We want a high-back office swivel chair for people who work long days at a home or small-office desk and get a stiff lower back. It should have padded arms, support up to the head, and a gentle lower-back massage powered from a computer's USB port (5 V, 0.5 A at most). The lead needs somewhere to live on the chair when it's not in use. We plan 20,000 a year, indoors only, at a factory cost of about €70.

It has to carry a 115 kg sitter, a 400 N push on the back 400 mm above its lower edge with the rocking locked, and 450 N pressing down on either arm. It mustn't tip when someone leans right back. The seat should rock at least 12 degrees, with firmness the sitter can adjust and a lock for upright work. Height should change by at least 90 mm while you're sitting, with one hand and no more than 60 N. The back should reach at least 550 mm above the seat. The chair must roll in and out of an 800 mm gap between desk pedestals, whichever way its wheels point.

It ships flat and the customer bolts it together, so no piece may be longer than 750 mm. I'd like the whole chair at 20 kg or less, so one person can carry the box. We're a steel furniture maker with a small upholstery room. The people there can sew simple edge seams, but we have nobody to piece together shaped panels, so please design around that.

## Design

## What the loads come to

The sitter weighs 1,130 N. With about 240 N of chair, the floor carries 1,370 N, and a hard lean can put nearly all of it on one castor. The 400 N push on the back acts about 540 mm from the rocking pivot, so the lock must hold 215 Nm while the spring balances the sitter.

## Layout choices

| Question | Chosen | Alternative and why it loses |
|---|---|---|
| What carries the back? | The two arm frames | A steel spine sees about 177 Nm at seat level. A 50 × 8 bar would reach 330 MPa; a 60 × 10 bar works, but adds 2.8 kg over 600 mm |
| How many legs? | Five | Four legs with the same tipping distance sweep 780 mm, leaving 10 mm a side between the pedestals |
| Leg section | Closed tube of two pressings | An open pressing twists: a castor turned sideways gives 1,370 N × 18 mm = 25 Nm, or about 240 MPa of shear, above S355's 205 |
| What rocks? | Seat, back and arms together | A back that reclines alone needs a hinge and lock in each arm |
| Height | Bought gas column | A screw column can't be set one-handed while seated |
| Seat and back cores | Flat 12 mm plywood | Moulded shells need a heated press tool for each shape, which the €70 aim doesn't favour |

## Arms that hold up the back

Each arm is a U of 40 × 20 × 2 mm flat-oval tube, with its 40 mm depth in the plane of the U. Half the back load gives about 89 Nm at the rear seat bolt. With a section modulus near 1,550 mm³ at the holes, that is under 60 MPa.

Two M8 bolts join each arm to the seat and two to the back. They enter weld nuts on 4 mm steel angles just inside the covers, so they clamp against steel and the foam stays deep out to the arms.

## A base that neither tips nor jams

The castor stems stand 299 mm from the column. With two neighbouring castors trailing inward, square to the line between them, the tipping line is still 299 × cos 36° − 18 = 224 mm from the centre. With all five outward, the base sweeps 694 mm.

Each leg has a 2 mm arched back and a 2 mm belly, welded to each other and to a 57 mm hub. I estimate the section modulus at the hub as 1,750 mm³, giving 1,370 × 288 / 1,750 = 225 MPa against 355. The knee is slimmer and needs a test.

## Rocking about one pivot

The pivot lies 30 mm ahead of the column, in a folded 3 mm housing. The seat plate is a 4 mm drawn tray whose unbroken rim deepens into flanges for the pivot and lock. Its front meets the housing upright and its rear meets it at 14°.

I take the rated sitter's weight as acting 45 mm behind and 350 mm above the pivot. That needs 51 Nm upright and 145 Nm at full tilt.

An eye bolt hangs from the plate 48 mm ahead of the pivot and pulls a knob up against a compression spring. The spring has 7.5 mm wire, four active coils and about 141 N/mm. Five knob turns give 24 to 66 Nm upright and 103 to 145 Nm at full tilt. At the firmest setting and full tilt it pulls 141 × 21.5 = 3.0 kN and is 50.5 mm long, 5.5 mm from solid.

## One lever for height and lock

An 8 mm rod crosses the housing 24 mm behind the column's release pin. Swinging its paddle back presses the pin. The rod's welded tab tilts onto the pin's front edge, 26.5 mm ahead of the rod, so 100 N there takes 100 × 26.5 / 50 = 53 N at mid-paddle.

Pushing the rod in 10 mm puts its tip through the plate's flange, 54 mm from the pivot. The lock load is 215 / 0.054 = 4.0 kN. Acting 4.9 mm from the middle of the housing wall, it bends the rod to about 390 MPa. Bright-drawn S355, which yields at 520 MPa, is therefore needed.

## Massage from half an amp

The port gives 2.5 W. Rollers pressing 100 N at 50 mm/s would need 5 W before losses. Two small motors with off-centre weights take 0.75 W together. They sit 170 mm apart in foam pockets, with about 20 mm of foam in front. A connector under the seat lets the back ship loose, and a pouch on the right holds the switch and lead.

## Covers without pieced panels

Each cover is one polyester cloth stretched over a form, with creases for seam lines. Only pillows, zip, panel and pouch need edge seams. The seat cover is stapled; the back cover is glued into its hollows and zipped to a rear panel.

## Pieces, materials and processes

| Pieces | Material | Process and what it asks |
|---|---|---|
| Legs, bellies | S355, 2 mm | Blanked, pressed, trimmed: generous radii |
| Seat plate | Cold-forming S500MC, 4 mm | Drawn, trimmed, pierced: wide waist radius |
| Housing, bridge, hanger | S355, 3 mm | Stamped and folded; bush seats reamed in line |
| Side rails | S355, 4 mm, zinc | Stamped from strip, holes clear of the bend |
| Lever | Bright-drawn S355 | Bent once, cross-drilled |
| Hub, taper and castor sockets | S235 tube | Tapers turned; castor sockets sawn to a mitre |
| Arm frames; arm and release tabs | S235 | Tube bent to one radius; sheet blanked, release tab also folded |
| Pivot pin | C10C, zinc | Cold-headed, riveted after fitting |
| Tilt spring | Oil-tempered spring steel | Coiled, ends ground, peened, preset |
| Knob | PA6-GF30 | Moulded; carries the spring load |
| Hub caps, sleeve, paddle | PP | Moulded, with draft |
| Motor cases; weights | ABS; sintered steel | Moulded; pressed, bore sized |
| Boards; arm cores | Plywood | Routed; laminated to an arch |
| Cushions | Foam | Moulded, pockets open along the pull |
| Covers, pouch; linings | Polyester cloth | Stretched over forms; die-cut |

Steel frames are powder coated, with the tapers masked. Column, castors, bushes, motors, electrical parts, zip and fasteners are bought. The column sets the 50 and 28 mm cones, tapering 1 in 20.

## Order of assembly

1. Weld the legs to the hub, coat, and clip on the hub caps.
2. Weld the housing, its socket and bridge. Slide in the lever and weld on its tab. Fit paddle, bushes, plate and pivot pin, then sleeve, spring, knob and stop nut.
3. Screw the rails to the boards, fit the vibrators, glue the foam and close the covers.
4. Build the arms and pads.
5. The customer fits castors and column, bolts the mechanism and arms to the seat and the back to the arms, caps the bolts and plugs in the back's lead.

## Check against the brief

| Target | Verdict |
|---|---|
| 115 kg sitter | To be tested. The column is rated for 120 kg. An even share is 274 N per castor against a 40 kg rating, but a hard lean exceeds it with up to 1,130 + 240 = 1,370 N. The castor is therefore ordered with a proof load of 1,400 N on its own, which its maker must show before release; it may cost more |
| 400 N on the back, locked | To be tested; arms under 60 MPa, lock 390 of 520 MPa |
| 450 N on an arm | To be tested; about 20 MPa in the plywood core |
| No tipping | To be tested; tipping line 224 mm out at worst |
| Rock 12°, adjustable, lockable | Met: 14°, five knob turns, upright lock |
| Height 90 mm, 60 N | Travel: met, 100 mm. Force: not shown, as 53 N at mid-paddle assumes a 100 N pin and no friction. The column's order must cap the pin's force, and the pull be measured. To rise, the sitter must take weight off the seat, as the column pushes with only 350 N |
| Back 550 mm above seat | Met: about 620 mm above the seat pillow |
| Lower-back massage; head support | Massage: not shown. Before the foam sinks, the motors sit about 105 mm above the seat's rear; sitters of all heights must try whether they have to move up. Head: missed for average and tall men, as the head pillow ends about 640 mm above the seat's rear, while an average man's eyes are about 790 mm above his seat. Back and pillow must grow upwards, within the 750 mm limit |
| 800 mm gap | Met: 694 mm over castors, 630 mm over arms |
| Pieces under 750 mm | Met: the back is longest, about 675 mm |
| USB 0.5 A; lead stowed | Met when running: 0.75 W / 5 V = 0.15 A; the motors' starting current is to be tested. Lead: met, coiled to 90 × 52 mm in the 113 × 112 mm pouch |
| 20 kg | Missed: about 24.7 kg estimated, mostly steel and plywood. I see no cheap way to shed 4.7 kg. Question to the buyer: would two boxes, each under 20 kg, do, at the price of a second carton? |
| €70 | Not costed; quotes and shop times must be added up before release. Flat boards, arms that carry the back, and bought column and castors serve it |
| 20,000 a year; simple sewing | Processes chosen to suit; output to be proved. If one cloth won't go round the back's lower corners, about 110 mm deep, without pleats, they must be made shallower |

Weak spots, all still open:

- The lock rod starts to yield at about 530 N on the back, or about 480 N with the softest spring setting under a 115 kg sitter.
- The seat plate may see surface peaks of 360 to 420 MPa with a sitter well off centre; this estimate needs a test. S355 yields at 355 MPa, so the plate is drawn from S500MC, which yields at 500. It must be tested under repeated off-centre load. A drawing trial must also show that the harder sheet takes the present radii without cracking, as pivot, lock and housing leave hardly any room for wider ones.
- The spring depends on its grinding, peening and presetting, which must be secured.
- Sitters under about 80 kg must push to reach full tilt. A softer spring would fail the heaviest unless the knob had more turns, so both must change, and the buyer must name the lightest sitter to suit.
- The lowest seat is high: 485 mm, and about 515 mm at the pillow, before the foam sinks. The hub must come down, as the column's foot is 109 mm off the floor; the buyer must say how low the seat should go.
- The pouch hangs outside the paddle, so the hand reaches it from below. If that proves awkward, the pouch must change sides.

The castors hold up the chair's release until their maker has shown the proof load, and the seat plate until it has passed its drawing trial and load test. So do the weight and the high seat, which the model below doesn't cure, until the buyer has answered, the head pillow, until it has been raised, and the cost, until it has been added up.

design.py (build123d, millimetres) builds the pieces and their assembly, and ends with product, the parts list, where each made piece names the folder of its shop programs. Its other words: bodies: what moves as one, the first standing still; joins: how the copies of a body hold; joints: a tree, each at 0 in the pose drawn; holds_by: the pair that keeps a setting, or hand, or load; stops: copies that meet at the end of a range; loops: pins that close a linkage; followers: pushed along until they touch; springs: their two ends; cables: drawn only; order: each copy with the way it comes from, and how far; show: about six seconds of the product at work; along: threaded on before the wire is fixed; seat: steadied by a rider; carries: the load of its use; yearly: how many are made in a year; spec: the ratings, loads, sizes and flows of such a product; turn: leaves its place by turning. Part 1 of 2:

FILE: design.py
"""High-back swivel office chair with gas lift, rocking tilt and two USB lumbar vibrators."""
from functools import cache
from itertools import accumulate, pairwise
from math import cos, degrees, radians, sin, tan

from build123d import *


UP = (Align.CENTER, Align.CENTER, Align.MIN)
DOWN = (Align.CENTER, Align.CENTER, Align.MAX)
RIGHT, LEFT = -1, 1  # the sitter's sides, along x
SIDES = (RIGHT, LEFT)

# Base
LEGS, BASE_TURN = 5, -111
LEG_WALL, LEG_SKIRT, LEG_FLARE, BELLY_LIFT, SEAM_GAP = 2, 36, 5, 1.5, 0.15
LEG_CROWN = [(12, 162, 11, 15), (55, 160, 16, 17.5), (100, 157.5, 19, 18), (145, 154.5, 21.5, 17.5), (188, 150, 22, 16), (226, 142, 22, 15),
             (260, 128, 21.5, 15), (290, 106, 20.5, 15), (312, 79, 19.5, 15), (327, 48, 19, 15)]  # radius, height, half width, rise of the round back
LEG_EDGE = [(15, 130, 0), (220, 130, 90), (271, 102, 80), (297, 68, 10), (340, 68, 0)]  # back and belly of the tube are two pressings, welded along this line
BELLY_SAG = [(0, 7.5), (125, 7.5), (245, -3), (290, 0), (350, 0)]  # radius, sag: round at the hub, hollow at the knee, flat round the castor's socket
HUB_D, HUB_H, HUB_Z = 57, 54, 115
CAP_R, CAP_ROUND, CAP_NOTCH_W, CAP_NOTCH_H = 49.5, 22, 37.5, 19.5
CAP_WALL, CAP_COLLAR, CAP_BEAD, GROOVE_AT, GROOVE_W, GROOVE_DEEP = 2, 4.5, 0.3, 2, 3, 0.5
HUB_GROOVES = [(z, GROOVE_W, GROOVE_DEEP) for z in (GROOVE_AT, HUB_H - GROOVE_AT - GROOVE_W)]
CASTOR_R, CASTOR_H, WHEEL_D, TRAIL, WHEEL_GAP, CASTOR_W = 299, 61, 50, 18, 15, 54
STEM_D, STEM_L = 11, 22  # grip-ring castor stem 11 x 22
CASTOR_TURNS = (-18, -18, 50, 85, 168)
SOCKET_D, SOCKET_L, SOCKET_MITRE, SOCKET_PLAY = 15, 30.5, 50.5, 0.25

# Gas lift, with the 50 and 28 mm cones of DIN 4550
TAPER, EDGE_BREAK = 1 / 20, 0.5
LIFT_D, LIFT_TUBE, LIFT_CONE, RAM_D, RAM_CONE, LIFT_MIN = 50, 210, 60, 28, 40, 255
STROKE, RAISED, PIN_D, PIN_H, PIN_PUSH = 100, 15.5, 8, 5, 3
LIFT_Z = HUB_Z + HUB_H - LIFT_CONE
RAM_TOP = LIFT_Z + LIFT_MIN + RAISED

# Tilt mechanism
STEEL, BEND_R, PLATE_T, PLATE_BEND = 3, 2.5, 4, 4
PIVOT_Y, PIVOT_Z, PIVOT_DROP, PIVOT_D, BUSH_D = -30, 385, 19, 10, 12
PITCH, TILT = 4, 14  # upright, the seat's underside falls to the front by PITCH
HOUSING_W, HOUSING_Z, HOUSING_FRONT, HOUSING_REAR, STOP_LAND, STOP_RELIEF = 56, 366, -113, 98, 12, 2.5
TAPER_SOCKET_D, TAPER_SOCKET_L, NECK_D = 35, 39, 33  # its length, and the neck whose shoulder seats under the housing's floor
SOCKET_Z = RAM_TOP - RAM_CONE
SOCKET_NECK = [(HOUSING_Z - SOCKET_Z, SOCKET_Z + TAPER_SOCKET_L - HOUSING_Z, (TAPER_SOCKET_D - NECK_D) / 2)]
BRIDGE_L, BRIDGE_H, BRIDGE_Z = 60, 13.5, 353
PLATE_GAP = HOUSING_W + 2.8  # room for the bushes' flanges
PLATE_BOLTS = [(x, y) for x in (-75, 75) for y in (-108, 92)]
PLATE_EAR, EAR_ANGLE, WAIST_R, RIM_H, BOLT_HOLE = 18, 24, 42, 18, 7
FLANGE_FRONT, FLANGE_REAR, FLANGE_H, FLANGE_RAMP, FLANGE_R = -42, 34, 40, 20, 8
LEVER_GAP_R, LEVER_GAP_Z = 40, -11  # the arch in the right flange, which clears the lever at full tilt
PIN_SHANK, PIN_TAIL, PIN_HEAD, PIN_HEAD_H, PIN_SET, PIN_SET_H = 9.9, 8, 16, 3, 12, 2
LEVER_D, LEVER_Y, LEVER_Z, LEVER_OUT, LEVER_R, LEVER_DROP, LEVER_LEAN, LOCK_SLIDE = 8, 24, 383, 255, 14, 55, 6, 10
TAB_FRONT, TAB_REAR, TAB_R, LEVER_TURN, LOCK_HOLE = -7, 41, 4, 11.8, 9.4  # the tab stands 2.5 over the pin, as cones seat to 1.5 either way
HEEL_W, TAB_SHOULDER, TAB_SLOT, HANGER_SLOT = 30, 33, (22, 6), (15, 8)  # slots for plug welds
PADDLE_L, PADDLE_TOP, PADDLE_END, PADDLE_T, PADDLE_SPINE = 54, 20, 38, 8, 13
PADDLE_GRIP, PADDLE_BORE, CROSS_PIN_D, CROSS_PIN_AT = 32, 7.9, 3, 12
KNOB_Y, KNOB_Z, KNOB_D, KNOB_H, KNOB_WALL, KNOB_FLOOR, KNOB_FLUTES = -78, 297, 60, 49, 2.5, 3.5, 12
NUT_SEAT, KNOB_HEAD, NUT_GRIP, NUT_H, STOP_NUT_H, KNOB_TURNS = 23.5, 4.5, 2.8, 6.8, 4, (-4, 1)  # from the stop nut to the thread's end, the spring holds 24 to 66 Nm upright
SLEEVE_D, SLEEVE_H, SLEEVE_TOP, SLEEVE_RIBS, RIB_PITCH = 54, 26, 2, 6, 4
SPRING_D, SPRING_WIRE, SPRING_COILS, SPRING_FREE = 46, 7.5, 4, 72
SPRING_Z = KNOB_Z + KNOB_FLOOR
SPRING_L = HOUSING_Z - SLEEVE_TOP - SPRING_Z
DRAW_D, DRAW_PITCH, DRAW_BOLT_L, DRAW_THREAD, EYE_D, EYE_W, DRAW_HOLE = 8, 1.25, 80, 22, 18, 9, 10  # eye bolt DIN 444 B
EYE_Z = 380  # the eye rises past the pivot's height, so the bolt stays upright as the seat rocks
HANGER_W, HANGER_L, HANGER_END, HANGER_PIN_L = 26, 24, 9.5, 45

# Seat; its own z = 0 is the inside of the cover's hem
CLOTH, CLOTH_HOLE, HEM = 1, 10, 22
BOARD = 12  # flat plywood boards
BOARD_TOP = CLOTH + BOARD
HALF = 254  # half width of the padding where the arms bolt on
SEAT_PLAN = [(100, -278, 400), (245, -260, 60), (HALF, -100, 900), (HALF, 212, 60)]  # x, y, corner radius
SEAT_BOARD_PLAN = [(90, -253, 400), (221, -237, 55), (229, -92, 900), (229, 187, 55)]
SEAT_ROUND, SEAM_R, DARTS = 26, 1.5, (9, -9)  # the darts lie at these of the 64 points round the seat
SEAT_HEIGHTS = [(-280, 26, 55, 79), (-235, 40, 62, 79), (-140, 40, 67, 79), (-90, 33, 70, 79), (-45, 26, 76, 87), (0, 26, 79, 90), (70, 26, 79, 90), (125, 26, 70, 82),
                (175, 26, 52, 63), (215, 26, 45, 54)]  # y, then the heights of lower rounding, seam and top
SEAT_PILLOW_Y = -158
SEAT_PILLOW = dict(plan=[(120, -110, 400), (229, -100, 18), (229, 100, 25)], seam=27, ears=8, top=48)
HEAD_PILLOW = dict(plan=[(140, -110, 150), (230, -88, 10), (212, 95, 32), (130, 102, 300)], seam=27, ears=2, top=58)
PILLOW_ROUND = 48
RAIL_T, RAIL_BEND, RAIL_EDGE, RAIL_SHOULDER, RAIL_R, RAIL_HOLE, NUT_HOLE = 4, 8, 13, 36, 10, 10.5, 8
SCREW_D, SCREW_L, SCREW_HOLE, SCREW_SINK, WELD_NUT_H = 6, 16, 6.5, 13.6, 6.5
SEAT_RAIL = dict(start=-49, end=135, inner=165, xs=(177, 205), ys=(-35, 120))  # its foot and the screws in it
STAPLES = 26

# Back; its own y runs up the back, z towards the sitter
BACK_Y, BACK_Z, BACK_LEAN, BACK_ROUND, SEAM_X = 257, 474, 10, 14, 122
BACK_ROWS = [  # y, half width, then the heights of rear face, edge seam, bolster, long seam and centre panel
    [(0, 232, 12, 84, 88, 80, 82), (3, 243, 5, 94, 99, 88, 92), (9, 250, 1.5, 102, 107, 94, 99), (18, HALF, 0, 108, 113, 98, 104)],
    [(18, HALF, 0, 108, 113, 98, 104), (45, HALF, 0, 118, 123, 104, 112), (75, HALF, 0, 125, 130, 109, 117), (100, HALF, 0, 128.5, 133.5, 112, 120), (122, HALF, 0, 130.5, 135, 113, 120)],
    [(122, HALF, 0, 130.5, 135, 113, 120), (128, HALF, 0, 131, 135, 113, 116)],  # lower cross seam
    [(128, HALF, 0, 131, 135, 113, 116), (134, HALF, 0, 131, 135, 112.5, 119.5)],
    [(134, HALF, 0, 131, 135, 112.5, 119.5), (160, HALF, 0, 130.5, 133, 109, 117.5), (190, 253, 0, 128.5, 129, 101, 110), (226, 250, 0, 123, 118, 88, 97), (256, 247, 0, 114, 108, 77, 85.5), (283, 243.5, 0, 106, 98, 68, 75)],
    [(283, 243.5, 0, 106, 98, 68, 75), (289, 243, 0, 104, 96, 66.5, 69.5)],  # upper cross seam
    [(289, 243, 0, 104, 96, 66.5, 69.5), (295, 242.5, 0, 102, 94, 65, 72)],
    [(295, 242.5, 0, 102, 94, 65, 72), (325, 239, 0, 93, 86, 58.5, 66.5), (365, 234.5, 0, 83, 77, 53, 62), (405, 231, 0, 74, 72, 52, 60), (450, 227, 0, 66, 69, 57, 63), (486, 225.2, 0, 63, 70, 67, 69.5)],
    [(486, 225.2, 0, 63, 70, 67, 69.5), (489, 223.5, 0, 63, 70, 67.7, 70)],  # seam across the sides
    [(489, 223.5, 0, 63, 70, 67.7, 70), (492, 225, 0, 63, 70, 68.3, 70.3)],
    [(492, 225, 0, 63, 70, 68.3, 70.3), (535, 223, 0, 68, 75, 73, 75), (580, 220, 0, 73, 80, 78, 80), (620, 214, 0, 77, 84.5, 82.5, 84.5)],
    [(620, 214, 0, 77, 84.5, 82.5, 84.5), (642, 207, 1, 78, 85, 83, 85), (658, 197, 5, 76, 83, 81, 83), (668, 183, 12, 71, 77, 75, 77), (672, 166, 21, 65, 69, 68, 69)]]
BACK_PLAN = [(243, 20, 20), (243, 190, 500), (214, 460, 500), (202, 620, 25)]
HEAD_Y, HEAD_Z, HEAD_LEAN = 562, 78, 6.35
BACK_RAIL = dict(start=28, end=168, inner=184, xs=(196, 224), ys=(42, 155))
ZIP_TAPE, ZIP_COIL, ZIP_TOP = 10, 5, 580

# Arms
ARM_W, ARM_T, ARM_R = 40, 20, 70
ARM_WALL, CORE_STRAIGHT, CORE_W, CORE_T = 2, 74, 50, 15
ARM_X = HALF + CLOTH + ARM_T / 2
ARM_REAR, ARM_Z, ARM_RUN, ARM_RISE, ARM_LEAN, ARM_UPRIGHTS = 185, 453, 294, 3, 11, (208, 190)
SEAT_BOLTS_Y, BACK_BOLTS_Z, ARM_HOLE, PLUG_D = (103, -40), (532, 611), 9, 16
PAD_X, PAD_Y, PAD_Z, PAD_PITCH, PAD_W, PAD_T, PAD_END_T = 285.5, 22, 676, 1, 57, 37, 30
PAD_R, PAD_ARC, PAD_STRAIGHT = 480, 15, 82
NOTCH_D, NOTCH_PITCH, NOTCHES, LINING_W, LINING_TO, PAD_STAPLES = 26, 20, 19, 46, 72, 7  # the cover's notched hem lies under the lining
UNDER_PAD = 2 * CLOTH + STEEL
TAB_AT, TAB_L, TAB_W, TAB_HOLE = 41, 46, 53, 6  # along the pad's straight; the screw stands outboard of the pad's middle
POUCH_W, POUCH_T, POUCH_H, POUCH_Y, POUCH_Z, POUCH_HEM = 113, 28, 112, 32, 416, 9
STRAP_W, STRAP_T, STRAP_R, STRAP_BEND, STRAP_LOW, STRAP_KNEE, STRAP_TOP = 106, 1.5, 14, 69, -24, 63.5, 31

# Massage set
VIBRATOR_X, VIBRATOR_Y, VIBRATOR_Z = 85, 118, 88
MOTOR_D, MOTOR_L, MOTOR_SCREWS, MOTOR_TABS, SHAFT_D, SHAFT_L = 24.4, 12.3, 17, 16, 2, 8
CASE_D, CASE_WALL, CASE_DEEP, CASE_TOP, CASE_LAP, CASE_DRAFT = 29, 1.6, 17, 11.5, 3, tan(radians(1))
WEIGHT_R, WEIGHT_T, WEIGHT_BORE = 11, 4, 1.98
LEAD_D, LEAD_CLIP_D, WIRE_Y, CLIP_Y, CLIP_T, CLIP_REACH, CLIP_PILOT = 3.5, 3, 66, 86, 1.2, 8, 3.2  # the clip is a size under the lead, and squeezes it
JACK_X, JACK_Y, JACK_CLIP, JACK_L, BARREL_D, BARREL_L = -150, 148, 10, 34, 5.5, 9.5  # DC connector 5.5 x 2.1 under the seat, so that the back ships loose
SWITCH = (68, 27, 19)

PIVOT = Vector(0, PIVOT_Y, PIVOT_Z)
SEAT = Pos(PIVOT) * Rot(PITCH, 0, 0) * Pos(0, -PIVOT_Y, PIVOT_DROP + PLATE_T)
BACK = Location((0, BACK_Y, BACK_Z), (90 - BACK_LEAN, 0, 0))
LEVER = Location((0, LEVER_Y, LEVER_Z), (LEVER_LEAN, 0, 0))
LEVER_TIP = HOUSING_W / 2 + EDGE_BREAK  # pulled out, the rod still fills the far wall
LEVER_PATH = [(LEVER_TIP, 0, 0), (-LEVER_OUT, 0, 0), (-LEVER_OUT, 0, -LEVER_DROP)]
CROSS_PIN = Location((-LEVER_OUT, PADDLE_SPINE / 2, CROSS_PIN_AT - LEVER_DROP), (-90, 0, 0))
TAB_WIDE = HOUSING_W - 2 * STEEL - LOCK_SLIDE  # its edges meet the walls at both ends of the slide


def within(frame, *point):
    """A point of the chair in the coordinates of the seat or the back."""
    return (frame.inverse() * Pos(*point)).position


def placed(frame, *point):
    return (frame * Pos(*point)).position


def rounded(corners):
    """A face from corners (x, y, radius)."""
    with BuildSketch() as sketch:
        with BuildLine():
            FilletPolyline([c[:2] for c in corners], radius=[c[2] for c in corners], close=True)
        make_face()
    return sketch.face()


def both_sides(half):
    return half + [(-x, *rest) for x, *rest in half[::-1]]


def shrunk(face, by):
    return Face(face.outer_wire().offset_2d(-by))


def look_up(rows, at, column, ease=lambda part: part):
    """A column's value between two rows of a table."""
    a, b = next((a, b) for a, b in pairwise(rows) if at <= b[0])
    return a[column] + (b[column] - a[column]) * ease((at - a[0]) / (b[0] - a[0]))


# ---------------------------------------------------------------- base

@cache
def leg_form(inset):
    """The leg's arched back with deep skirts, as a solid."""
    crown = Edge.make_spline([(r, 0, z) for r, z, _, _ in LEG_CROWN])
    with BuildPart() as form:
        for r, z, wide, rise in LEG_CROWN:
            along = crown.tangent_at(Vector(r, 0, z))
            with BuildSketch(Plane((r, 0, z), (0, 1, 0), along)):
                with BuildLine():
                    back = EllipticalCenterArc((0, -rise), wide - inset, rise - inset, start_angle=LEG_FLARE, arc_size=180 - 2 * LEG_FLARE)
                    Polyline(back @ 1, back @ 1 + back % 1 * (LEG_SKIRT + inset), back @ 0 - back % 0 * (LEG_SKIRT + inset), back @ 0)
                make_face()
        loft()
    return form.part


def make_leg():
    with BuildPart() as leg:
        add(leg_form(0))
        add(leg_form(LEG_WALL), mode=Mode.SUBTRACT)
        with BuildSketch(Plane.XZ):
            add(rounded(LEG_EDGE + [(LEG_EDGE[end][0], 200, 0) for end in (-1, 0)]))
        extrude(amount=40, both=True, mode=Mode.INTERSECT)
        Cylinder(HUB_D / 2, 400, mode=Mode.SUBTRACT)
    return leg.part


@cache
def belly_form():
    """The leg's underside as pressed, before it is trimmed."""
    with BuildPart() as form:
        with BuildLine(mode=Mode.PRIVATE):
            edge = FilletPolyline([(r, 0, z + BELLY_LIFT) for r, z, _ in LEG_EDGE], radius=[c[2] for c in LEG_EDGE[1:-1]])
        for k in range(51):
            at, along = edge @ (k / 50), edge % (k / 50)
            wide, sag = look_up(LEG_CROWN, min(at.X, CASTOR_R), 2), look_up(BELLY_SAG, at.X, 1, lambda part: sin(radians(90 * part)) ** 2)
            with BuildSketch(Plane(at, (0, 1, 0), along)):
                with BuildLine():
                    Bezier((-1.4 * wide, sag), (0, -3 * sag), (1.4 * wide, sag))
                trace(line_width=LEG_WALL)
        loft()
    return form.part


def belly_faces():
    """Its lower and its upper face."""
    return belly_form().faces().sort_by(SortBy.AREA)[-2:].sort_by(lambda face: face.position_at(0.5, 0.5).Z)


def make_leg_belly():
    """Closes the leg to a tube, and holds the castor's socket plumb in its flat toe. It is trimmed square to fit between the leg's walls."""
    outline = Pos(0, 0, LEG_WALL) * (belly_faces()[1] & leg_form(LEG_WALL + SEAM_GAP)).face()
    with BuildPart() as belly:
        add(belly_form())
        add(Solid.extrude(outline, (0, 0, -4 * LEG_WALL)), mode=Mode.INTERSECT)
        Cylinder(HUB_D / 2, 400, mode=Mode.SUBTRACT)
        with Locations((CASTOR_R, 0)):
            Cylinder((SOCKET_D + SOCKET_PLAY) / 2, 400, mode=Mode.SUBTRACT)
    return belly.part


def taper_sleeve(outside, bore, length, grooves):
    """A tube whose 1:20 bore is widest at z = 0."""
    with BuildPart() as sleeve:
        Cylinder(outside / 2, length, align=UP)
        Cone(bore / 2, (bore - TAPER * length) / 2, length, align=UP, mode=Mode.SUBTRACT)
        chamfer(sleeve.edges().group_by(Axis.Z)[0], EDGE_BREAK)
        for z, wide, deep in grooves:
            with BuildSketch(Plane.XY.offset(z)):
                Circle(outside)
                Circle(outside / 2 - deep, mode=Mode.SUBTRACT)
            extrude(amount=wide, mode=Mode.SUBTRACT)
    return sleeve.part


def make_hub():
    return taper_sleeve(HUB_D, LIFT_D, HUB_H, HUB_GROOVES)


def make_castor_socket():
    with BuildPart() as socket:
        Cylinder(SOCKET_D / 2, 2 * SOCKET_L, align=UP)
        Hole(STEM_D / 2)
        split(bisect_by=Plane.XY.offset(SOCKET_L).rotated((0, SOCKET_MITRE, 0)), keep=Keep.BOTTOM)
    return socket.part


def cap_dome(inset=0):
    with BuildPart() as dome:
        Cylinder(CAP_R - inset, HUB_H / 2 + 1.5 + CAP_WALL - inset, align=UP)
        taper = draft(dome.faces().filter_by(GeomType.CYLINDER), Plane.XY, 2)
        fillet(taper.edges().sort_by(Axis.Z)[-1], CAP_ROUND - inset)
    return dome.part


def hub_cap(corner):
    """Half of the hub's cover, notched for the legs; the bead in its collar snaps into the hub's groove."""
    r, top = HUB_D / 2, HUB_H / 2
    collar = [(r - 0.5, -2), (r - 0.04, 0), (r - 0.04, GROOVE_AT), (r - CAP_BEAD, GROOVE_AT + 0.04), (r - CAP_BEAD, GROOVE_AT + 1), (r + 0.15, CAP_COLLAR), (r + 1.3, CAP_COLLAR), (r + 1.45, -2)]
    with BuildPart() as cap:
        add(cap_dome())
        add(cap_dome(CAP_WALL), mode=Mode.SUBTRACT)
        with BuildSketch(Plane.XZ):
            Polygon(*[(x, top - depth) for x, depth in collar], align=None)
        revolve(axis=Axis.Z)
        Hole(LIFT_D / 2 + 0.5)
        with BuildSketch(*[Plane.YZ.rotated((0, 0, k * 360 / LEGS)).offset(r + 2) for k in range(LEGS)]):
            add(rounded(both_sides([(CAP_NOTCH_W / 2 + 0.6, -5, 0), (CAP_NOTCH_W / 2, CAP_NOTCH_H, corner)])))
        extrude(amount=CAP_R, mode=Mode.SUBTRACT)
    return cap.part


def make_upper_hub_cap():
    return hub_cap(16.5)


def make_lower_hub_cap():
    return hub_cap(13)


AXLE = Location((TRAIL, 0, WHEEL_D / 2 - CASTOR_H), (-90, 0, 0))


def make_castor_stem():
    with BuildPart() as stem:
        Cylinder(STEM_D / 2 - 0.05, STEM_L, align=UP)
        chamfer(stem.edges().sort_by(Axis.Z)[-1], 1)
        with Locations((0, 0, STEM_L - 6)):
            Cylinder(STEM_D / 2 + 0.045, 3)  # split grip ring, as squeezed in its socket
        Cylinder(7.5, 2, align=DOWN)
        Cylinder(4, 24, align=DOWN)
    return stem.part


def make_castor_hood():
    with BuildPart() as hood:
        with BuildSketch(Plane(AXLE)):
            Circle(WHEEL_D / 2 + 4.5)
            with Locations((0, 9)):
                Rectangle(80, 40, align=(Align.CENTER, Align.MIN), mode=Mode.SUBTRACT)
        extrude(amount=20, both=True)
        with BuildSketch(Plane.XY.offset(-2.2)):
            add(rounded([(-16, -11, 10), (TRAIL, -15, 4), (TRAIL, 15, 4), (-16, 11, 10)]))
        extrude(amount=-34)
        with BuildSketch(Plane.XY.offset(-2.2)):
            add(rounded([(-14, -9.5, 8.5), (6, -12, 1), (6, 12, 1), (-14, 9.5, 8.5)]))
            Circle(7.5, mode=Mode.SUBTRACT)
        extrude(amount=-8, mode=Mode.SUBTRACT)  # cored round the stem's boss
        with BuildSketch(Plane.XZ):
            add(rounded([(-16, 0, 0), (-16, -39, 16), (0, -45, 0), (60, -45, 0), (60, 0, 0)]))
        extrude(amount=CASTOR_W, both=True, mode=Mode.INTERSECT)
        with Locations(AXLE * Pos(0, 0, WHEEL_GAP), AXLE * Rot(180, 0, 0) * Pos(0, 0, WHEEL_GAP)):
            Cylinder(WHEEL_D / 2 + 1.5, 20, align=UP, mode=Mode.SUBTRACT)
        with Locations(AXLE):
            Cylinder(3, CASTOR_W - 8)
        Cylinder(4.05, 48.4, mode=Mode.SUBTRACT)
    return hood.part

def make_castor_wheel():
    r, inner, outer = WHEEL_D / 2, WHEEL_GAP + 0.2, CASTOR_W / 2
    with BuildPart() as wheel:
        with BuildSketch(Plane.XZ):
            with BuildLine():
                Polyline((0, outer), (0, outer - 3.8), (3.05, outer - 3.8), (3.05, inner), (r, inner), (r, outer - 5))
                TangentArc((0, outer), (r, outer - 5), tangent=(1, 0))
            make_face()
            fillet(vertices().group_by(Axis.X)[-1], 1.5)
        revolve(axis=Axis.Z)
    return wheel.part

def make_lift_tube():
    """Outer tube with its guide bush and floor."""
    r, foot, bore, top = LIFT_D / 2, (LIFT_D - TAPER * LIFT_CONE) / 2, RAM_D / 2 + 0.05, LIFT_TUBE + 2.5
    with BuildPart() as tube:
        with BuildSketch(Plane.XZ):
            Polygon((4.1, 4), (foot - 2, 4), (foot - 2, 0), (foot, 0), (r, LIFT_CONE), (r, LIFT_TUBE - 0.6), (r - 0.6, LIFT_TUBE - 0.6), (r - 0.6, LIFT_TUBE), (r, LIFT_TUBE), (r - 1, top), (bore, top),
                    (bore, top - 80), (foot - 2, top - 80), (foot - 2, 7), (4.1, 7), align=None)
        revolve(axis=Axis.Z)
        with Locations((0, 0, LIFT_TUBE - 16)):
            with PolarLocations(r + 1, 6):
                Sphere(2.2, mode=Mode.SUBTRACT)  # dimples that stake the guide
    return tube.part


def make_lift_rod():
    """Clip, thrust bearing, bumper, rod and piston."""
    with BuildPart() as rod:
        with BuildSketch(Plane.XZ):
            Polygon((0, 2.5), (8, 2.5), (8, 3.8), (4, 3.8), (4, 7), (13, 7), (13, 22), (5, 22), (5, STROKE + 37), (11.4, STROKE + 37), (11.4, STROKE + 49), (0, STROKE + 49), align=None)
        revolve(axis=Axis.Z)
    return rod.part


def make_lift_cylinder():
    r, foot, floor = RAM_D / 2, 22 - LIFT_MIN, -8 - PIN_PUSH
    with BuildPart() as cylinder:
        with BuildSketch(Plane.XZ):
            Polygon((5.1, foot), (r, foot), (r, -RAM_CONE), (r - TAPER * RAM_CONE / 2, 0), (PIN_D / 2 + 0.05, 0), (PIN_D / 2 + 0.05, floor), (0, floor),
                    (0, -RAM_CONE), (r - 2.5, -RAM_CONE), (r - 2.5, foot + 15), (5.1, foot + 15), align=None)
        revolve(axis=Axis.Z)
    return cylinder.part


def make_lift_pin():
    with BuildPart() as pin:
        with Locations((0, 0, PIN_H)):
            Cylinder(PIN_D / 2, PIN_H + 8, align=DOWN)
        chamfer(pin.edges().sort_by(Axis.Z)[-1], 1.5)
    return pin.part


# ---------------------------------------------------------------- tilt mechanism

def under_plate(y, angle, drop=PIVOT_DROP):
    """Height of the seat plate's underside at y, when it lies at that angle."""
    return PIVOT_Z + drop / cos(radians(angle)) + (y - PIVOT_Y) * tan(radians(angle))


def stop_land(end, inward, angle):
    """The end of the housing's wall that the plate meets at that angle, and the relief behind it."""
    return [(end + inward * along, under_plate(end + inward * along, angle) - drop, 3) for along, drop in ((0, 0), (STOP_LAND, 0), (STOP_LAND + 5, STOP_RELIEF))]


HOUSING_TOP = stop_land(HOUSING_FRONT, 1, PITCH) + [(PIVOT_Y, PIVOT_Z + PIVOT_DROP - STOP_RELIEF, 30)] + stop_land(HOUSING_REAR, -1, PITCH - TILT)[::-1]
WALL_HOLES = [(PIVOT_Y, PIVOT_Z, BUSH_D), (LEVER_Y, LEVER_Z, LEVER_D + 0.4)]
FLOOR_HOLES = [(0, NECK_D + SOCKET_PLAY), (KNOB_Y, DRAW_HOLE)]


def channel(width, high, wall, bend):
    """Section of a bent U, its web on y = 0."""
    with BuildSketch() as section:
        add(rounded(both_sides([(width / 2, 0, bend + wall), (width / 2, high, 0)])))
        add(rounded(both_sides([(width / 2 - wall, wall, bend), (width / 2 - wall, high, 0)])), mode=Mode.SUBTRACT)
    return section.sketch


def make_tilt_housing():
    with BuildPart() as housing:
        with BuildSketch(Plane.XZ.shift_origin((0, 0, HOUSING_Z))):
            add(channel(HOUSING_W, 50, STEEL, BEND_R))
        extrude(amount=150, both=True)
        with BuildSketch(Plane.YZ):
            add(rounded([(HOUSING_REAR, HOUSING_Z - 1, 0), *HOUSING_TOP[::-1], (HOUSING_FRONT, HOUSING_Z - 1, 0)]))
            for y, z, d in WALL_HOLES:
                with Locations((y, z)):
                    Circle(d / 2, mode=Mode.SUBTRACT)
        extrude(amount=HOUSING_W, both=True, mode=Mode.INTERSECT)
        for y, d in FLOOR_HOLES:
            with Locations((0, y, HOUSING_Z)):
                Cylinder(d / 2, 3 * STEEL, mode=Mode.SUBTRACT)
    return housing.part


def make_taper_socket():
    return taper_sleeve(TAPER_SOCKET_D, RAM_D, TAPER_SOCKET_L, SOCKET_NECK)


def make_socket_bridge():
    """A stirrup welded under the housing's walls; with the floor it holds the socket at two heights, both open to the torch."""
    with BuildPart() as bridge:
        with BuildSketch(Plane.XZ):
            add(channel(HOUSING_W, BRIDGE_H, STEEL, BEND_R))
        extrude(amount=BRIDGE_L / 2, both=True)
        Hole((TAPER_SOCKET_D + SOCKET_PLAY) / 2)
    return bridge.part


LOCK, EYE = within(SEAT, 0, LEVER_Y, LEVER_Z), within(SEAT, 0, KNOB_Y, EYE_Z)
FLANGE_HOLES = {RIGHT: [(PIVOT_Y, -PIVOT_DROP - PLATE_T, PIN_SHANK + 0.2)],
                LEFT: [(PIVOT_Y, -PIVOT_DROP - PLATE_T, PIN_TAIL + 0.2), (LOCK.Y, LOCK.Z, LOCK_HOLE)]}


def lever_gap():
    """A gable of 45 degrees with a round top."""
    peak, foot = LEVER_GAP_Z + LEVER_GAP_R * (1 / cos(radians(45)) - 1), -FLANGE_H - 1
    return [(LOCK.Y - peak + foot, foot, 0), (LOCK.Y + peak - foot, foot, 0), (LOCK.Y, peak, LEVER_GAP_R)]


def plate_plan():
    """Half of a butterfly: an ear round each bolt, and a waist astride the housing."""
    (_, front), (x, rear) = PLATE_BOLTS[0], PLATE_BOLTS[-1]
    waist, tip = PLATE_GAP / 2 + PLATE_T, x + PLATE_EAR / tan(radians(EAR_ANGLE / 2))
    ear = lambda end, way: [(tip, end, PLATE_EAR), (waist, end + way * (tip - waist) * tan(radians(EAR_ANGLE)), WAIST_R)]
    return ear(front - PLATE_EAR, 1) + ear(rear + PLATE_EAR, -1)[::-1]


def plate_form(inset):
    """The plate with deep skirts, as a solid."""
    outline = rounded(both_sides(plate_plan()))
    with BuildPart() as form:
        extrude(Pos(0, 0, -inset) * (shrunk(outline, inset) if inset else outline), amount=FLANGE_H + 10, dir=(0, 0, -1))
        fillet(form.edges().group_by(Axis.Z)[-1], PLATE_BEND + PLATE_T - inset)
    return form.part


def make_seat_plate():
    """A drawn tray. Its unbroken rim carries the ears, and deepens at the waist to flanges for pivot and lock."""
    edge = lambda y, way: [(y, -FLANGE_H, FLANGE_R), (y + way * FLANGE_RAMP, -RIM_H, 2 * FLANGE_R), (way * 150, -RIM_H, 0), (way * 150, 1, 0)]
    with BuildPart() as plate:
        add(plate_form(0))
        add(plate_form(PLATE_T), mode=Mode.SUBTRACT)
        with BuildSketch(Plane.YZ):
            add(rounded(edge(FLANGE_REAR, 1) + edge(FLANGE_FRONT, -1)[::-1]))
        extrude(amount=150, both=True, mode=Mode.INTERSECT)
        for side in SIDES:
            with BuildSketch(Plane.YZ):
                for y, z, d in FLANGE_HOLES[side]:
                    with Locations((y, z)):
                        Circle(d / 2)
                if side == RIGHT:
                    add(rounded(lever_gap()))
            extrude(amount=side * PLATE_GAP, mode=Mode.SUBTRACT)
        with BuildSketch():
            with Locations(PLATE_BOLTS):
                Circle(BOLT_HOLE / 2)
            with Locations((0, EYE.Y)):
                SlotOverall(*HANGER_SLOT)
        extrude(amount=-PLATE_T, mode=Mode.SUBTRACT)
    return plate.part


HANGER_DROP = -EYE.Z - PLATE_T


def make_hanger():
    """A fork under the seat plate, for the draw bolt's eye."""
    deep = HANGER_DROP + HANGER_END
    with BuildPart() as hanger:
        with BuildSketch(Plane.XZ):
            add(channel(HANGER_W, deep, STEEL, BEND_R), rotation=180)
        extrude(amount=HANGER_L / 2, both=True)
        fillet(hanger.edges().filter_by(Axis.X).group_by(Axis.Z)[0], FLANGE_R)
        with Locations(Location((0, 0, -HANGER_DROP), (0, 90, 0))):
            Hole(DRAW_D / 2 + 0.1)
    return hanger.part


def make_hanger_pin():
    """Captive between the housing's walls."""
    with BuildPart() as pin:
        Cylinder(DRAW_D / 2, HANGER_PIN_L, align=UP)
        chamfer(pin.edges().filter_by(GeomType.CIRCLE), 0.8)
    return pin.part


def pivot_pin(set_head):
    """Shouldered rivet; its head bears on z = 0."""
    grip = PLATE_GAP + 2 * PLATE_T
    with BuildPart() as pin:
        Cylinder(PIN_HEAD / 2, PIN_HEAD_H, align=DOWN)
        fillet(pin.edges().sort_by(Axis.Z)[0], 1)
        Cylinder(PIN_SHANK / 2, grip - PLATE_T, align=UP)
        Cylinder(PIN_TAIL / 2, grip, align=UP)
        with Locations((0, 0, grip)):
            Cylinder(set_head / 2, PIN_SET_H * (PIN_SET / set_head) ** 2, align=UP)
    return pin.part


def make_pivot_pin():
    return pivot_pin(PIN_SET)


def make_pivot_bush():
    with BuildPart() as bush:
        Cylinder(9, 1, align=UP)
        Cylinder(BUSH_D / 2 + 0.015, 6, align=DOWN)  # sold oversize for an H7 seat
        Hole(PIVOT_D / 2)
    return bush.part


def make_lever():
    """Swung back, it presses the lift's pin; pushed in, its tip enters the plate's flange and locks the tilt."""
    with BuildPart() as lever:
        with BuildLine():
            FilletPolyline(LEVER_PATH, radius=LEVER_R)
        with BuildSketch(Plane.YZ.offset(LEVER_TIP)):
            Circle(LEVER_D / 2)
        sweep()
        chamfer(lever.edges().group_by(Axis.X)[-1] + lever.edges().group_by(Axis.Z)[0], EDGE_BREAK)
        with Locations(CROSS_PIN):
            Cylinder(CROSS_PIN_D / 2, PADDLE_SPINE, align=DOWN, mode=Mode.SUBTRACT)
    return lever.part


def tab_plan(end):
    return both_sides([(TAB_WIDE / 2, TAB_FRONT, TAB_R), (TAB_WIDE / 2, TAB_SHOULDER, 2), (HEEL_W / 2, TAB_SHOULDER, 2), (HEEL_W / 2, end, 0.5)])


def make_release_tab():
    """Plug-welded on the lever from above: its tongue presses the lift's pin, its heel rests on the housing's floor."""
    under, floor = LEVER_Z + LEVER_D / 2, HOUSING_Z + STEEL
    with BuildPart() as tab:
        with BuildSketch(Plane.YZ):
            add(rounded([(TAB_FRONT, under, 0), (TAB_REAR - STEEL, under, BEND_R), (TAB_REAR - STEEL, floor, 0), (TAB_REAR, floor, 0),
                         (TAB_REAR, under + STEEL, BEND_R + STEEL), (TAB_FRONT, under + STEEL, 0)]))
        extrude(amount=TAB_WIDE / 2, both=True)
        with BuildSketch(Plane.XY.offset(floor)):
            add(rounded(tab_plan(TAB_REAR + 1)))
            with Locations((0, LEVER_Y)):
                SlotOverall(*TAB_SLOT, mode=Mode.SUBTRACT)
        extrude(amount=50, mode=Mode.INTERSECT)
    return tab.part


def make_paddle():
    """Hangs down from z = 0; the lever's end is pressed into its spine and pinned from behind."""
    outline, spine = rounded(both_sides([(PADDLE_END / 2, -PADDLE_L, 6), (PADDLE_TOP / 2, 0, 5)])), PADDLE_SPINE / 2
    with BuildPart() as paddle:
        with BuildSketch(Plane.XZ):
            add(outline)
        extrude(amount=PADDLE_T / 2, both=True, taper=2)
        with BuildSketch(Plane.XZ.offset(1.5), Plane.XZ.rotated((0, 0, 180)).offset(1.5)):
            add(shrunk(outline, 2.5))
        extrude(amount=PADDLE_T, mode=Mode.SUBTRACT)
        with BuildSketch(Plane.XZ):
            Polygon((0, 0), (0, -PADDLE_GRIP - 4), (spine, -PADDLE_GRIP - 1), (spine, 0), align=None)
        revolve(axis=Axis.Z)
        Cylinder(PADDLE_BORE / 2, PADDLE_GRIP, align=DOWN, mode=Mode.SUBTRACT)
        with Locations(Location((0, 0, CROSS_PIN_AT - PADDLE_GRIP), (-90, 0, 0))):
            Cylinder(CROSS_PIN_D / 2 + 0.3, PADDLE_SPINE, align=UP, mode=Mode.SUBTRACT)
    return paddle.part


def make_draw_bolt():
    with BuildPart() as bolt:
        Sphere(EYE_D / 2)
        Box(EYE_W, EYE_D + 1, EYE_D + 1, mode=Mode.INTERSECT)
        Cylinder(DRAW_D / 2, DRAW_BOLT_L, align=DOWN)
        Cylinder(DRAW_D / 2 + 0.03, EYE_D, rotation=(0, 90, 0), mode=Mode.SUBTRACT)
    return bolt.part


def make_tension_knob():
    """A cup that seats the spring; the cone in its floor carries the spring's push up to the nut."""
    r, lean = KNOB_D / 2, KNOB_H * tan(radians(0.7))
    with BuildPart() as knob:
        with BuildSketch(Plane.XZ):
            add(rounded([(4.3, NUT_SEAT, 0), (6, NUT_SEAT, 0), (6, NUT_SEAT - NUT_H + 0.5, 0), (8, NUT_SEAT - NUT_H + 0.5, 0), (12, 0, 2), (r - 6.5, 0, 3), (r - lean, 4.5, 3), (r, KNOB_H, 0), (r - KNOB_WALL, KNOB_H, 0),
                         (r - KNOB_WALL - lean, 6.5, 1), (r - 6.5, KNOB_FLOOR, 1.2), (14.7, KNOB_FLOOR, 1), (11, NUT_SEAT - 5, 2), (10.6, NUT_SEAT + KNOB_HEAD, 1.5), (4.3, NUT_SEAT + KNOB_HEAD, 0)]))
        revolve(axis=Axis.Z)
        with BuildSketch(Plane.XY.offset(NUT_SEAT)):
            RegularPolygon(6.455, 6, major_radius=False)  # M8 nut, ISO 4032
        grip = extrude(amount=-NUT_GRIP, mode=Mode.SUBTRACT)
        extrude(grip.faces().sort_by(Axis.Z)[0], amount=NUT_SEAT, taper=-1, mode=Mode.SUBTRACT)
        with PolarLocations(r + 9, KNOB_FLUTES, 15):
            Cone(10.6, 9.7, KNOB_H - 5, align=UP, mode=Mode.SUBTRACT)
    return knob.part


def m8_nut(high, flats=13):
    with BuildPart() as nut:
        with BuildSketch():
            RegularPolygon(flats / 2, 6, major_radius=False)
            Circle(4, mode=Mode.SUBTRACT)
        extrude(amount=high)
    return nut.part


def make_spring_sleeve():
    """A ribbed cup over the spring that slides into the knob."""
    r, bore = SLEEVE_D / 2, SPRING_D / 2 + 1
    ribs = [(r - deep, -k * RIB_PITCH - z) for k in range(SLEEVE_RIBS) for deep, z in ((0, 1), (0, 2), (1.4, 3), (1.4, 4))]
    with BuildPart() as sleeve:
        with BuildSketch(Plane.XZ):
            Polygon((DRAW_HOLE / 2, 0), (r, 0), *ribs[1:], (r - 1.4, -SLEEVE_H), (bore + 0.3, -SLEEVE_H), (bore, -SLEEVE_TOP), (DRAW_HOLE / 2, -SLEEVE_TOP), align=None)
        revolve(axis=Axis.Z)
    return sleeve.part


def make_tilt_spring():
    with BuildPart() as spring:
        Cylinder(SPRING_D / 2, SPRING_L, align=UP)
        Hole(SPRING_D / 2 - SPRING_WIRE)
    return spring.part


# ---------------------------------------------------------------- padding and covers

def padding(runs, swell=0, corners=()):
    """A cushion lofted through runs of rings of points. Runs meet in seams, and so do the curves of a ring at its corners; swell gives the outside of its cloth."""
    rings = [runs[0][0]] + [ring for run in runs for ring in run[1:]]
    count, way = len(rings[0]), lambda a, p, b: (p - a).normalized() + (b - p).normalized()
    steps = list(accumulate(((a - b).length for a, b in pairwise(rings[1] + rings[1][:1])), initial=0))
    wires = []
    for i, ring in enumerate(rings):
        if 0 < i < len(rings) - 1:
            out = [way(ring[k - 1], p, ring[(k + 1) % count]).cross(way(rings[i - 1][k], p, rings[i + 1][k])) for k, p in enumerate(ring)]
        else:
            out = [sum((a.cross(b) for a, b in pairwise(ring + ring[:1])), Vector()) * (1 if i else -1)] * count
        points = [p + n.normalized() * swell for p, n in zip(ring, out)]
        curves = [Edge.make_spline((points * 2)[a:b + 1], parameters=steps[a:b + 1]) for a, b in pairwise((*corners, count))]
        wires.append(Wire(curves or [Edge.make_spline(points, periodic=True, parameters=steps)]))
    ends = accumulate((len(run) - 1 for run in runs), initial=0)
    return Solid(Shell([Face(wires[0]), *(f for a, b in pairwise(ends) for f in Shell.make_loft(wires[a:b + 1]).faces()), Face(wires[-1])])).fix()


def cover(form, opening, holes=()):
    """Cloth stretched over a form, open where its hem ends, and pierced for bolts."""
    with BuildPart() as cloth:
        add(form(CLOTH))
        add(form(0), mode=Mode.SUBTRACT)
        extrude(opening, amount=2 * CLOTH, both=True, mode=Mode.SUBTRACT)
        for place in holes:
            with Locations(place):
                Cylinder(CLOTH_HOLE / 2, 6 * CLOTH, mode=Mode.SUBTRACT)
    return cloth.part


def seamed(form, swell, paths):
    """A cushion with seams sunk along the paths."""
    with BuildPart() as part:
        add(form)
        for path in paths:
            with BuildSketch(Plane(path @ 0, z_dir=path % 0)):
                Circle(SEAM_R + CLOTH - swell)
            sweep(path=path, mode=Mode.SUBTRACT)
    return part.part


def round_about(face, count):
    """Evenly spaced points anticlockwise round an outline, from the middle of its front."""
    wire = face.outer_wire()
    start = wire.param_at_point(Vector(0, face.bounding_box().min.Y))
    turn = 1 if (wire % start).X > 0 else -1
    return [wire @ ((start + turn * k / count) % 1) for k in range(count)]


def drawn_in(points, by):
    """The outline made smaller by that much on each side."""
    x, front, rear = max(p.X for p in points), min(p.Y for p in points), max(p.Y for p in points)
    return [Vector(p.X * (1 - by / x), p.Y - by * (2 * p.Y - front - rear) / (rear - front)) for p in points]


def ring_at(points, by, height):
    return [Vector(p.X, p.Y, height(p)) for p in drawn_in(points, by)]


@cache
def seat_form(swell=0):
    plan = round_about(rounded(both_sides(SEAT_PLAN)), 64)
    low, seam, top = (lambda p, column=column: look_up(SEAT_HEIGHTS, p.Y, column) for column in (1, 2, 3))
    below = [ring_at(plan, SEAT_ROUND * (1 - sin(radians(a))), lambda p: low(p) * (1 - cos(radians(a)))) for a in (0, 22.5, 45, 67.5, 90)]
    roll = [ring_at(plan, by, lambda p: seam(p) - drop) for by, drop in ((0, 6), (1.3, 2.2), (5, 0))]
    shoulder = [ring_at(plan, by, lambda p: seam(p) + part * (top(p) - seam(p))) for by, part in ((5, 0), (8, 0.33), (15, 0.64), (29, 0.9), (48, 1))]
    flat = [Vector(0.2 * p.X, 0.09 * p.Y - 19.5) for p in plan]
    crown = [[Vector(q.X, q.Y, top(q)) for q in (a + (b - a) * (k / 5) for a, b in zip(shoulder[-1], flat))] for k in range(6)]
    border = [below[-1], [(a + b) / 2 for a, b in zip(below[-1], roll[0])], roll[0]]
    darts = [[ring[k] + (0, 0, CLOTH + lift) for ring, lift in zip(shoulder, (1.5, 0.6, 0.3, 0.6, 4))] for k in DARTS]
    return seamed(padding([below, border, roll, shoulder, crown], swell), swell, [Edge.make_spline([2 * p[0] - p[1] + (0, 0, 4), *p]) for p in darts])


def pillow_form(swell, plan, seam, ears, top):
    """A knife-edged pillow on a flat underside; its seam rises by ears towards the sides."""
    points, edge = round_about(rounded(both_sides(plan)), 84), lambda p: seam + ears * (p.X / plan[1][0]) ** 2
    below = [ring_at(points, PILLOW_ROUND * by, lambda p: edge(p) * part) for by, part in ((1, 0), (0.66, 0.07), (0.36, 0.28), (0.14, 0.61), (0, 1))]
    above = [ring_at(points, PILLOW_ROUND * by, lambda p: edge(p) + (top - edge(p)) * part) for by, part in ((0, 0), (0.16, 0.31), (0.44, 0.6), (0.82, 0.82), (1.3, 0.95), (1.85, 1))]
    return padding([below, above], swell)


@cache
def seat_pillow_form(swell=0):
    return pillow_form(swell, **SEAT_PILLOW)


@cache
def head_pillow_form(swell=0):
    return pillow_form(swell, **HEAD_PILLOW)


def back_ring(y, half, rear, edge, bolster, seam, centre):
    corner = [(half - BACK_ROUND * (1 - sin(radians(a))), rear + BACK_ROUND * (1 - cos(radians(a)))) for a in (0, 30, 60, 90)]
    side = [(half, edge - 7), (half - 1.3, edge - 3.2), (half - 5, edge - 1)]
    wide = half - 14 - SEAM_X
    wing = [(half - 7, edge + 2), (half - 14, edge + 4 + 0.1 * (bolster - edge)), (SEAM_X + 0.82 * wide, (edge + bolster) / 2 + 3), (SEAM_X + 0.58 * wide, bolster),
            (SEAM_X + 0.3 * wide, seam + 0.75 * (bolster - seam)), (SEAM_X + 0.1 * wide, seam + 0.35 * (bolster - seam) + 1), (SEAM_X, seam)]
    panel = [(x * SEAM_X, seam + part * (centre - seam)) for x, part in ((0.9, 0.62), (0.66, 0.94), (0.25, 1))]
    return [Vector(-x, y, z) for x, z in both_sides(corner + side + wing + panel)]


@cache
def back_form(swell=0):
    return padding([[back_ring(*row) for row in run] for run in BACK_ROWS], swell, (0, 3, 4, 6, 13, 20, 27, 29, 30, 33))


def seat_outline():
    return rounded(both_sides(SEAT_BOARD_PLAN))


def back_outline():
    return rounded(both_sides(BACK_PLAN))


def pillow_opening(pillow):
    return rounded(both_sides([(pillow["plan"][1][0] - PILLOW_ROUND - 2 * HEM, y, 15) for y in (-HEM, HEM)]))


def hem_edge(outline):
    return shrunk(outline, HEM)


def bolt_places(rail):
    return [Location((side * HALF, p.Y, p.Z), (0, side * 90, 0)) for side in SIDES for p in rail["bolts"]]

def make_seat_cover():
    return cover(seat_form, hem_edge(seat_outline()), bolt_places(SEAT_RAIL))


def make_back_cover():
    return cover(back_form, hem_edge(back_outline()), bolt_places(BACK_RAIL))

def make_back_zip():
    """Along the bottom and both sides of the rear panel: one tape is sewn on the cover's hem, the other on the panel."""
    with BuildPart() as zipper:
        for outer, wide, z in ((HEM - ZIP_TAPE, ZIP_TAPE + ZIP_COIL, -CLOTH), (HEM + 0.1, ZIP_COIL + ZIP_TAPE, 0)):
            with BuildSketch(Plane.XY.offset(z)):
                add(shrunk(back_outline(), outer))
                add(shrunk(back_outline(), outer + wide), mode=Mode.SUBTRACT)
            extrude(amount=-CLOTH)
        split(bisect_by=Plane.XZ.offset(-ZIP_TOP))
        with Locations((0, BACK_PLAN[0][1] + HEM + ZIP_COIL / 2, -2 * CLOTH)):
            Box(16, 10, 3, align=DOWN)  # slider
    return zipper.part


def make_seat_pillow_cover():
    return cover(seat_pillow_form, pillow_opening(SEAT_PILLOW))


def make_head_pillow_cover():
    return cover(head_pillow_form, pillow_opening(HEAD_PILLOW))


def make_seat_pillow_foam():
    return seat_pillow_form(0)


def make_head_pillow_foam():
    return head_pillow_form(0)


# ---------------------------------------------------------------- boards, rails and foams

def arm_corners():
    """Centre line of the arm frame: rear top, two corners, front top."""
    rear = Vector(0, ARM_REAR, ARM_Z)
    front = rear + Vector(0, -ARM_RUN, ARM_RUN * tan(radians(ARM_RISE)))
    return [rear + (0, 0, ARM_UPRIGHTS[0]), rear, front, front + Vector(0, -sin(radians(ARM_LEAN)), cos(radians(ARM_LEAN))) * ARM_UPRIGHTS[1]]


SEAT_BOLTS = [(y, ARM_Z + (ARM_REAR - y) * tan(radians(ARM_RISE))) for y in SEAT_BOLTS_Y]
BACK_BOLTS = [(ARM_REAR, z) for z in BACK_BOLTS_Z]
SEAT_RAIL |= dict(bolts=[within(SEAT, 0, *p) for p in SEAT_BOLTS])
BACK_RAIL |= dict(bolts=[within(BACK, 0, *p) for p in BACK_BOLTS])
SEAT_HOLES = [(*p, NUT_HOLE) for p in PLATE_BOLTS] + [(JACK_X, JACK_Y - JACK_CLIP / 2 - CLIP_REACH, CLIP_PILOT)]
LEAD_HOLE = (-VIBRATOR_X, WIRE_Y, 8)
BACK_HOLES = [LEAD_HOLE, (LEAD_CLIP_D / 2 + CLIP_REACH - VIBRATOR_X, CLIP_Y, CLIP_PILOT)]


def rail_screws(rail, sides=SIDES):
    return [(side * x, y) for side in sides for x in rail["xs"] for y in rail["ys"]]


def board(outline, holes, rail):
    with BuildPart() as part:
        extrude(outline, amount=BOARD, dir=(0, 0, 1))
        for x, y, d in holes:
            with Locations((x, y)):
                Hole(d / 2)
        with Locations(*[Location(p, (180, 0, 0)) for p in [(x, y, 0) for x, y in rail_screws(rail)]]):
            CounterSinkHole(SCREW_HOLE / 2, SCREW_SINK / 2, counter_sink_angle=90)
    return part.part


def make_seat_board():
    return board(seat_outline(), SEAT_HOLES, SEAT_RAIL)


def make_back_board():
    return board(back_outline(), BACK_HOLES, BACK_RAIL)


def lining(outline, holes):
    with BuildPart() as cloth:
        extrude(outline, amount=CLOTH, dir=(0, 0, 1))
        for x, y, d in holes:
            with Locations((x, y)):
                Hole(d / 2)
    return cloth.part


def make_dust_cloth():
    return lining(seat_outline(), SEAT_HOLES)


def make_rear_panel():
    return lining(back_outline(), [LEAD_HOLE])


def rail_outline(rail):
    """y, z and corner radius of a rail's upright, which ends just above the arm's bolts."""
    first, last = sorted(rail["bolts"], key=lambda p: p.Y)
    return [(rail["end"], RAIL_SHOULDER, RAIL_R), (last.Y + RAIL_R, last.Z + RAIL_EDGE, RAIL_R), (rail["start"], first.Z + RAIL_EDGE, RAIL_R)]


def side_rail(side, rail):
    """A steel angle just inside the cover, so that the foam is full depth out to the arms; their bolts go into two weld nuts."""
    with BuildPart() as part:
        with BuildSketch(Plane.XZ.shift_origin((0, 0, BOARD_TOP))):
            add(channel(2 * HALF, 120, RAIL_T, RAIL_BEND))
        extrude(amount=200, both=True)
        with BuildSketch(Plane.YZ.offset(side * rail["inner"])):
            add(rounded([(rail["start"], 0, 0), (rail["end"], 0, 0), *rail_outline(rail)]))
            with Locations([(p.Y, p.Z) for p in rail["bolts"]]):
                Circle(RAIL_HOLE / 2, mode=Mode.SUBTRACT)
        extrude(amount=side * HALF, mode=Mode.INTERSECT)
        fillet(part.edges().filter_by(Axis.Z).group_by(lambda e: round(abs(e.center().X)))[0], RAIL_R)
        with Locations(rail_screws(rail, [side])):
            Hole(SCREW_D / 2)
    return part.part


def make_right_seat_rail():
    return side_rail(RIGHT, SEAT_RAIL)


def make_left_seat_rail():
    return side_rail(LEFT, SEAT_RAIL)


def make_right_back_rail():
    return side_rail(RIGHT, BACK_RAIL)


def make_left_back_rail():
    return side_rail(LEFT, BACK_RAIL)


def rail_notches(rail):
    """Room for the rails' feet, and for their uprights with the nuts."""
    start, end = rail["start"] - 3, rail["end"] + 3
    _, (y, rear, _), (_, front, _) = rail_outline(rail)
    with BuildPart() as notches:
        with BuildSketch(Plane.YZ.offset(HALF - RAIL_T - RAIL_BEND)):
            Polygon((start, 0), (end, 0), (end - 1, RAIL_SHOULDER + 4), (y + 2, rear + 1), (start + 2, front + 1), align=None)
        extrude(amount=20)
        with Locations((rail["inner"] - 3, start + 1, 0)):
            Box(HALF - rail["inner"], end - start - 2, BOARD_TOP + RAIL_T, align=Align.MIN)
        mirror(about=Plane.YZ)
    return notches.part


def vibrator_pockets():
    """Open to the rear, with channels for the wires."""
    with BuildPart() as pockets:
        with Locations(*[(side * VIBRATOR_X, VIBRATOR_Y, VIBRATOR_Z + CASE_TOP) for side in SIDES]):
            Cone(CASE_D / 2 + 4, CASE_D / 2 + 1.5, VIBRATOR_Z + CASE_TOP, align=DOWN)
        with BuildSketch():
            SlotCenterPoint((0, VIBRATOR_Y), (VIBRATOR_X, VIBRATOR_Y), 14)
            with Locations((-VIBRATOR_X, (VIBRATOR_Y + WIRE_Y) / 2)):
                SlotCenterToCenter(VIBRATOR_Y - WIRE_Y, 16, rotation=90)
            with Locations(BACK_HOLES[1][:2]):
                Circle(11)
        extrude(amount=BOARD_TOP + 12)
    return pockets.part


def board_foam(form, *rooms):
    """The padding that lies above a board."""
    with BuildPart() as foam:
        add(form(0))
        split(bisect_by=Plane.XY.offset(BOARD_TOP))
        add(rooms, mode=Mode.SUBTRACT)
    return foam.part


def make_seat_foam():
    return board_foam(seat_form, rail_notches(SEAT_RAIL))


def make_back_foam():
    return board_foam(back_form, rail_notches(BACK_RAIL), vibrator_pockets())


# ---------------------------------------------------------------- arms and pouch

def pad_place(side):
    return Location((side * PAD_X, PAD_Y, PAD_Z), (PAD_PITCH, 0, 0))


def on_arch(angle, straight=0):
    """A place on the underside of the arm pad's core; a positive angle is towards the rear."""
    return Pos(0, 0, -PAD_R) * Rot(-angle, 0, 0) * Pos(0, straight, PAD_R)


def along_pad(run):
    angle = max(-PAD_ARC, min(PAD_ARC, degrees(run / PAD_R)))
    return on_arch(angle, run - radians(angle) * PAD_R)


TAB_SEATS = [on_arch(end * PAD_ARC, end * TAB_AT) for end in (1, -1)]
HEM_NOTCHES = [along_pad((k - NOTCHES // 2) * NOTCH_PITCH) for k in range(NOTCHES)]


def pad_holes(side):
    return [seat * Pos(side * TAB_HOLE, 0) for seat in TAB_SEATS]


def arm_frame(side):
    """A U of flat-oval tube, its ends cut to the slope of the pad."""
    corners = arm_corners()
    with BuildPart() as arm:
        with BuildLine():
            FilletPolyline(corners, radius=ARM_R)
        with BuildSketch(Plane.XY.shift_origin((0, ARM_REAR, 0)).offset(corners[0].Z)):
            SlotOverall(ARM_W, ARM_T, rotation=90)
            SlotOverall(ARM_W - 2 * ARM_WALL, ARM_T - 2 * ARM_WALL, rotation=90, mode=Mode.SUBTRACT)
        sweep()
        for seat in TAB_SEATS:
            split(bisect_by=Plane(pad_place(0) * seat).offset(-UNDER_PAD), keep=Keep.BOTTOM)
        with Locations(*[Location((0, *p), (0, side * 90, 0)) for p in SEAT_BOLTS + BACK_BOLTS]):
            Cylinder(ARM_HOLE / 2, 2 * ARM_T, mode=Mode.SUBTRACT)
            Cylinder(PLUG_D / 2, ARM_T, align=UP, mode=Mode.SUBTRACT)
    return arm.part


def make_right_arm_frame():
    return arm_frame(RIGHT)


def make_left_arm_frame():
    return arm_frame(LEFT)


def arm_tab_outline():
    inner = ARM_X - ARM_T / 2 + 0.5 - PAD_X
    return [(inner, -TAB_L / 2, 4), (inner + TAB_W, -TAB_L / 2, 18), (inner + TAB_W, TAB_L / 2, 18), (inner, TAB_L / 2, 4)]


def make_arm_tab():
    with BuildPart() as tab:
        with BuildSketch():
            add(rounded(arm_tab_outline()))
            with Locations((TAB_HOLE, 0)):
                Circle(BOLT_HOLE / 2, mode=Mode.SUBTRACT)
        extrude(amount=STEEL)
    return tab.part
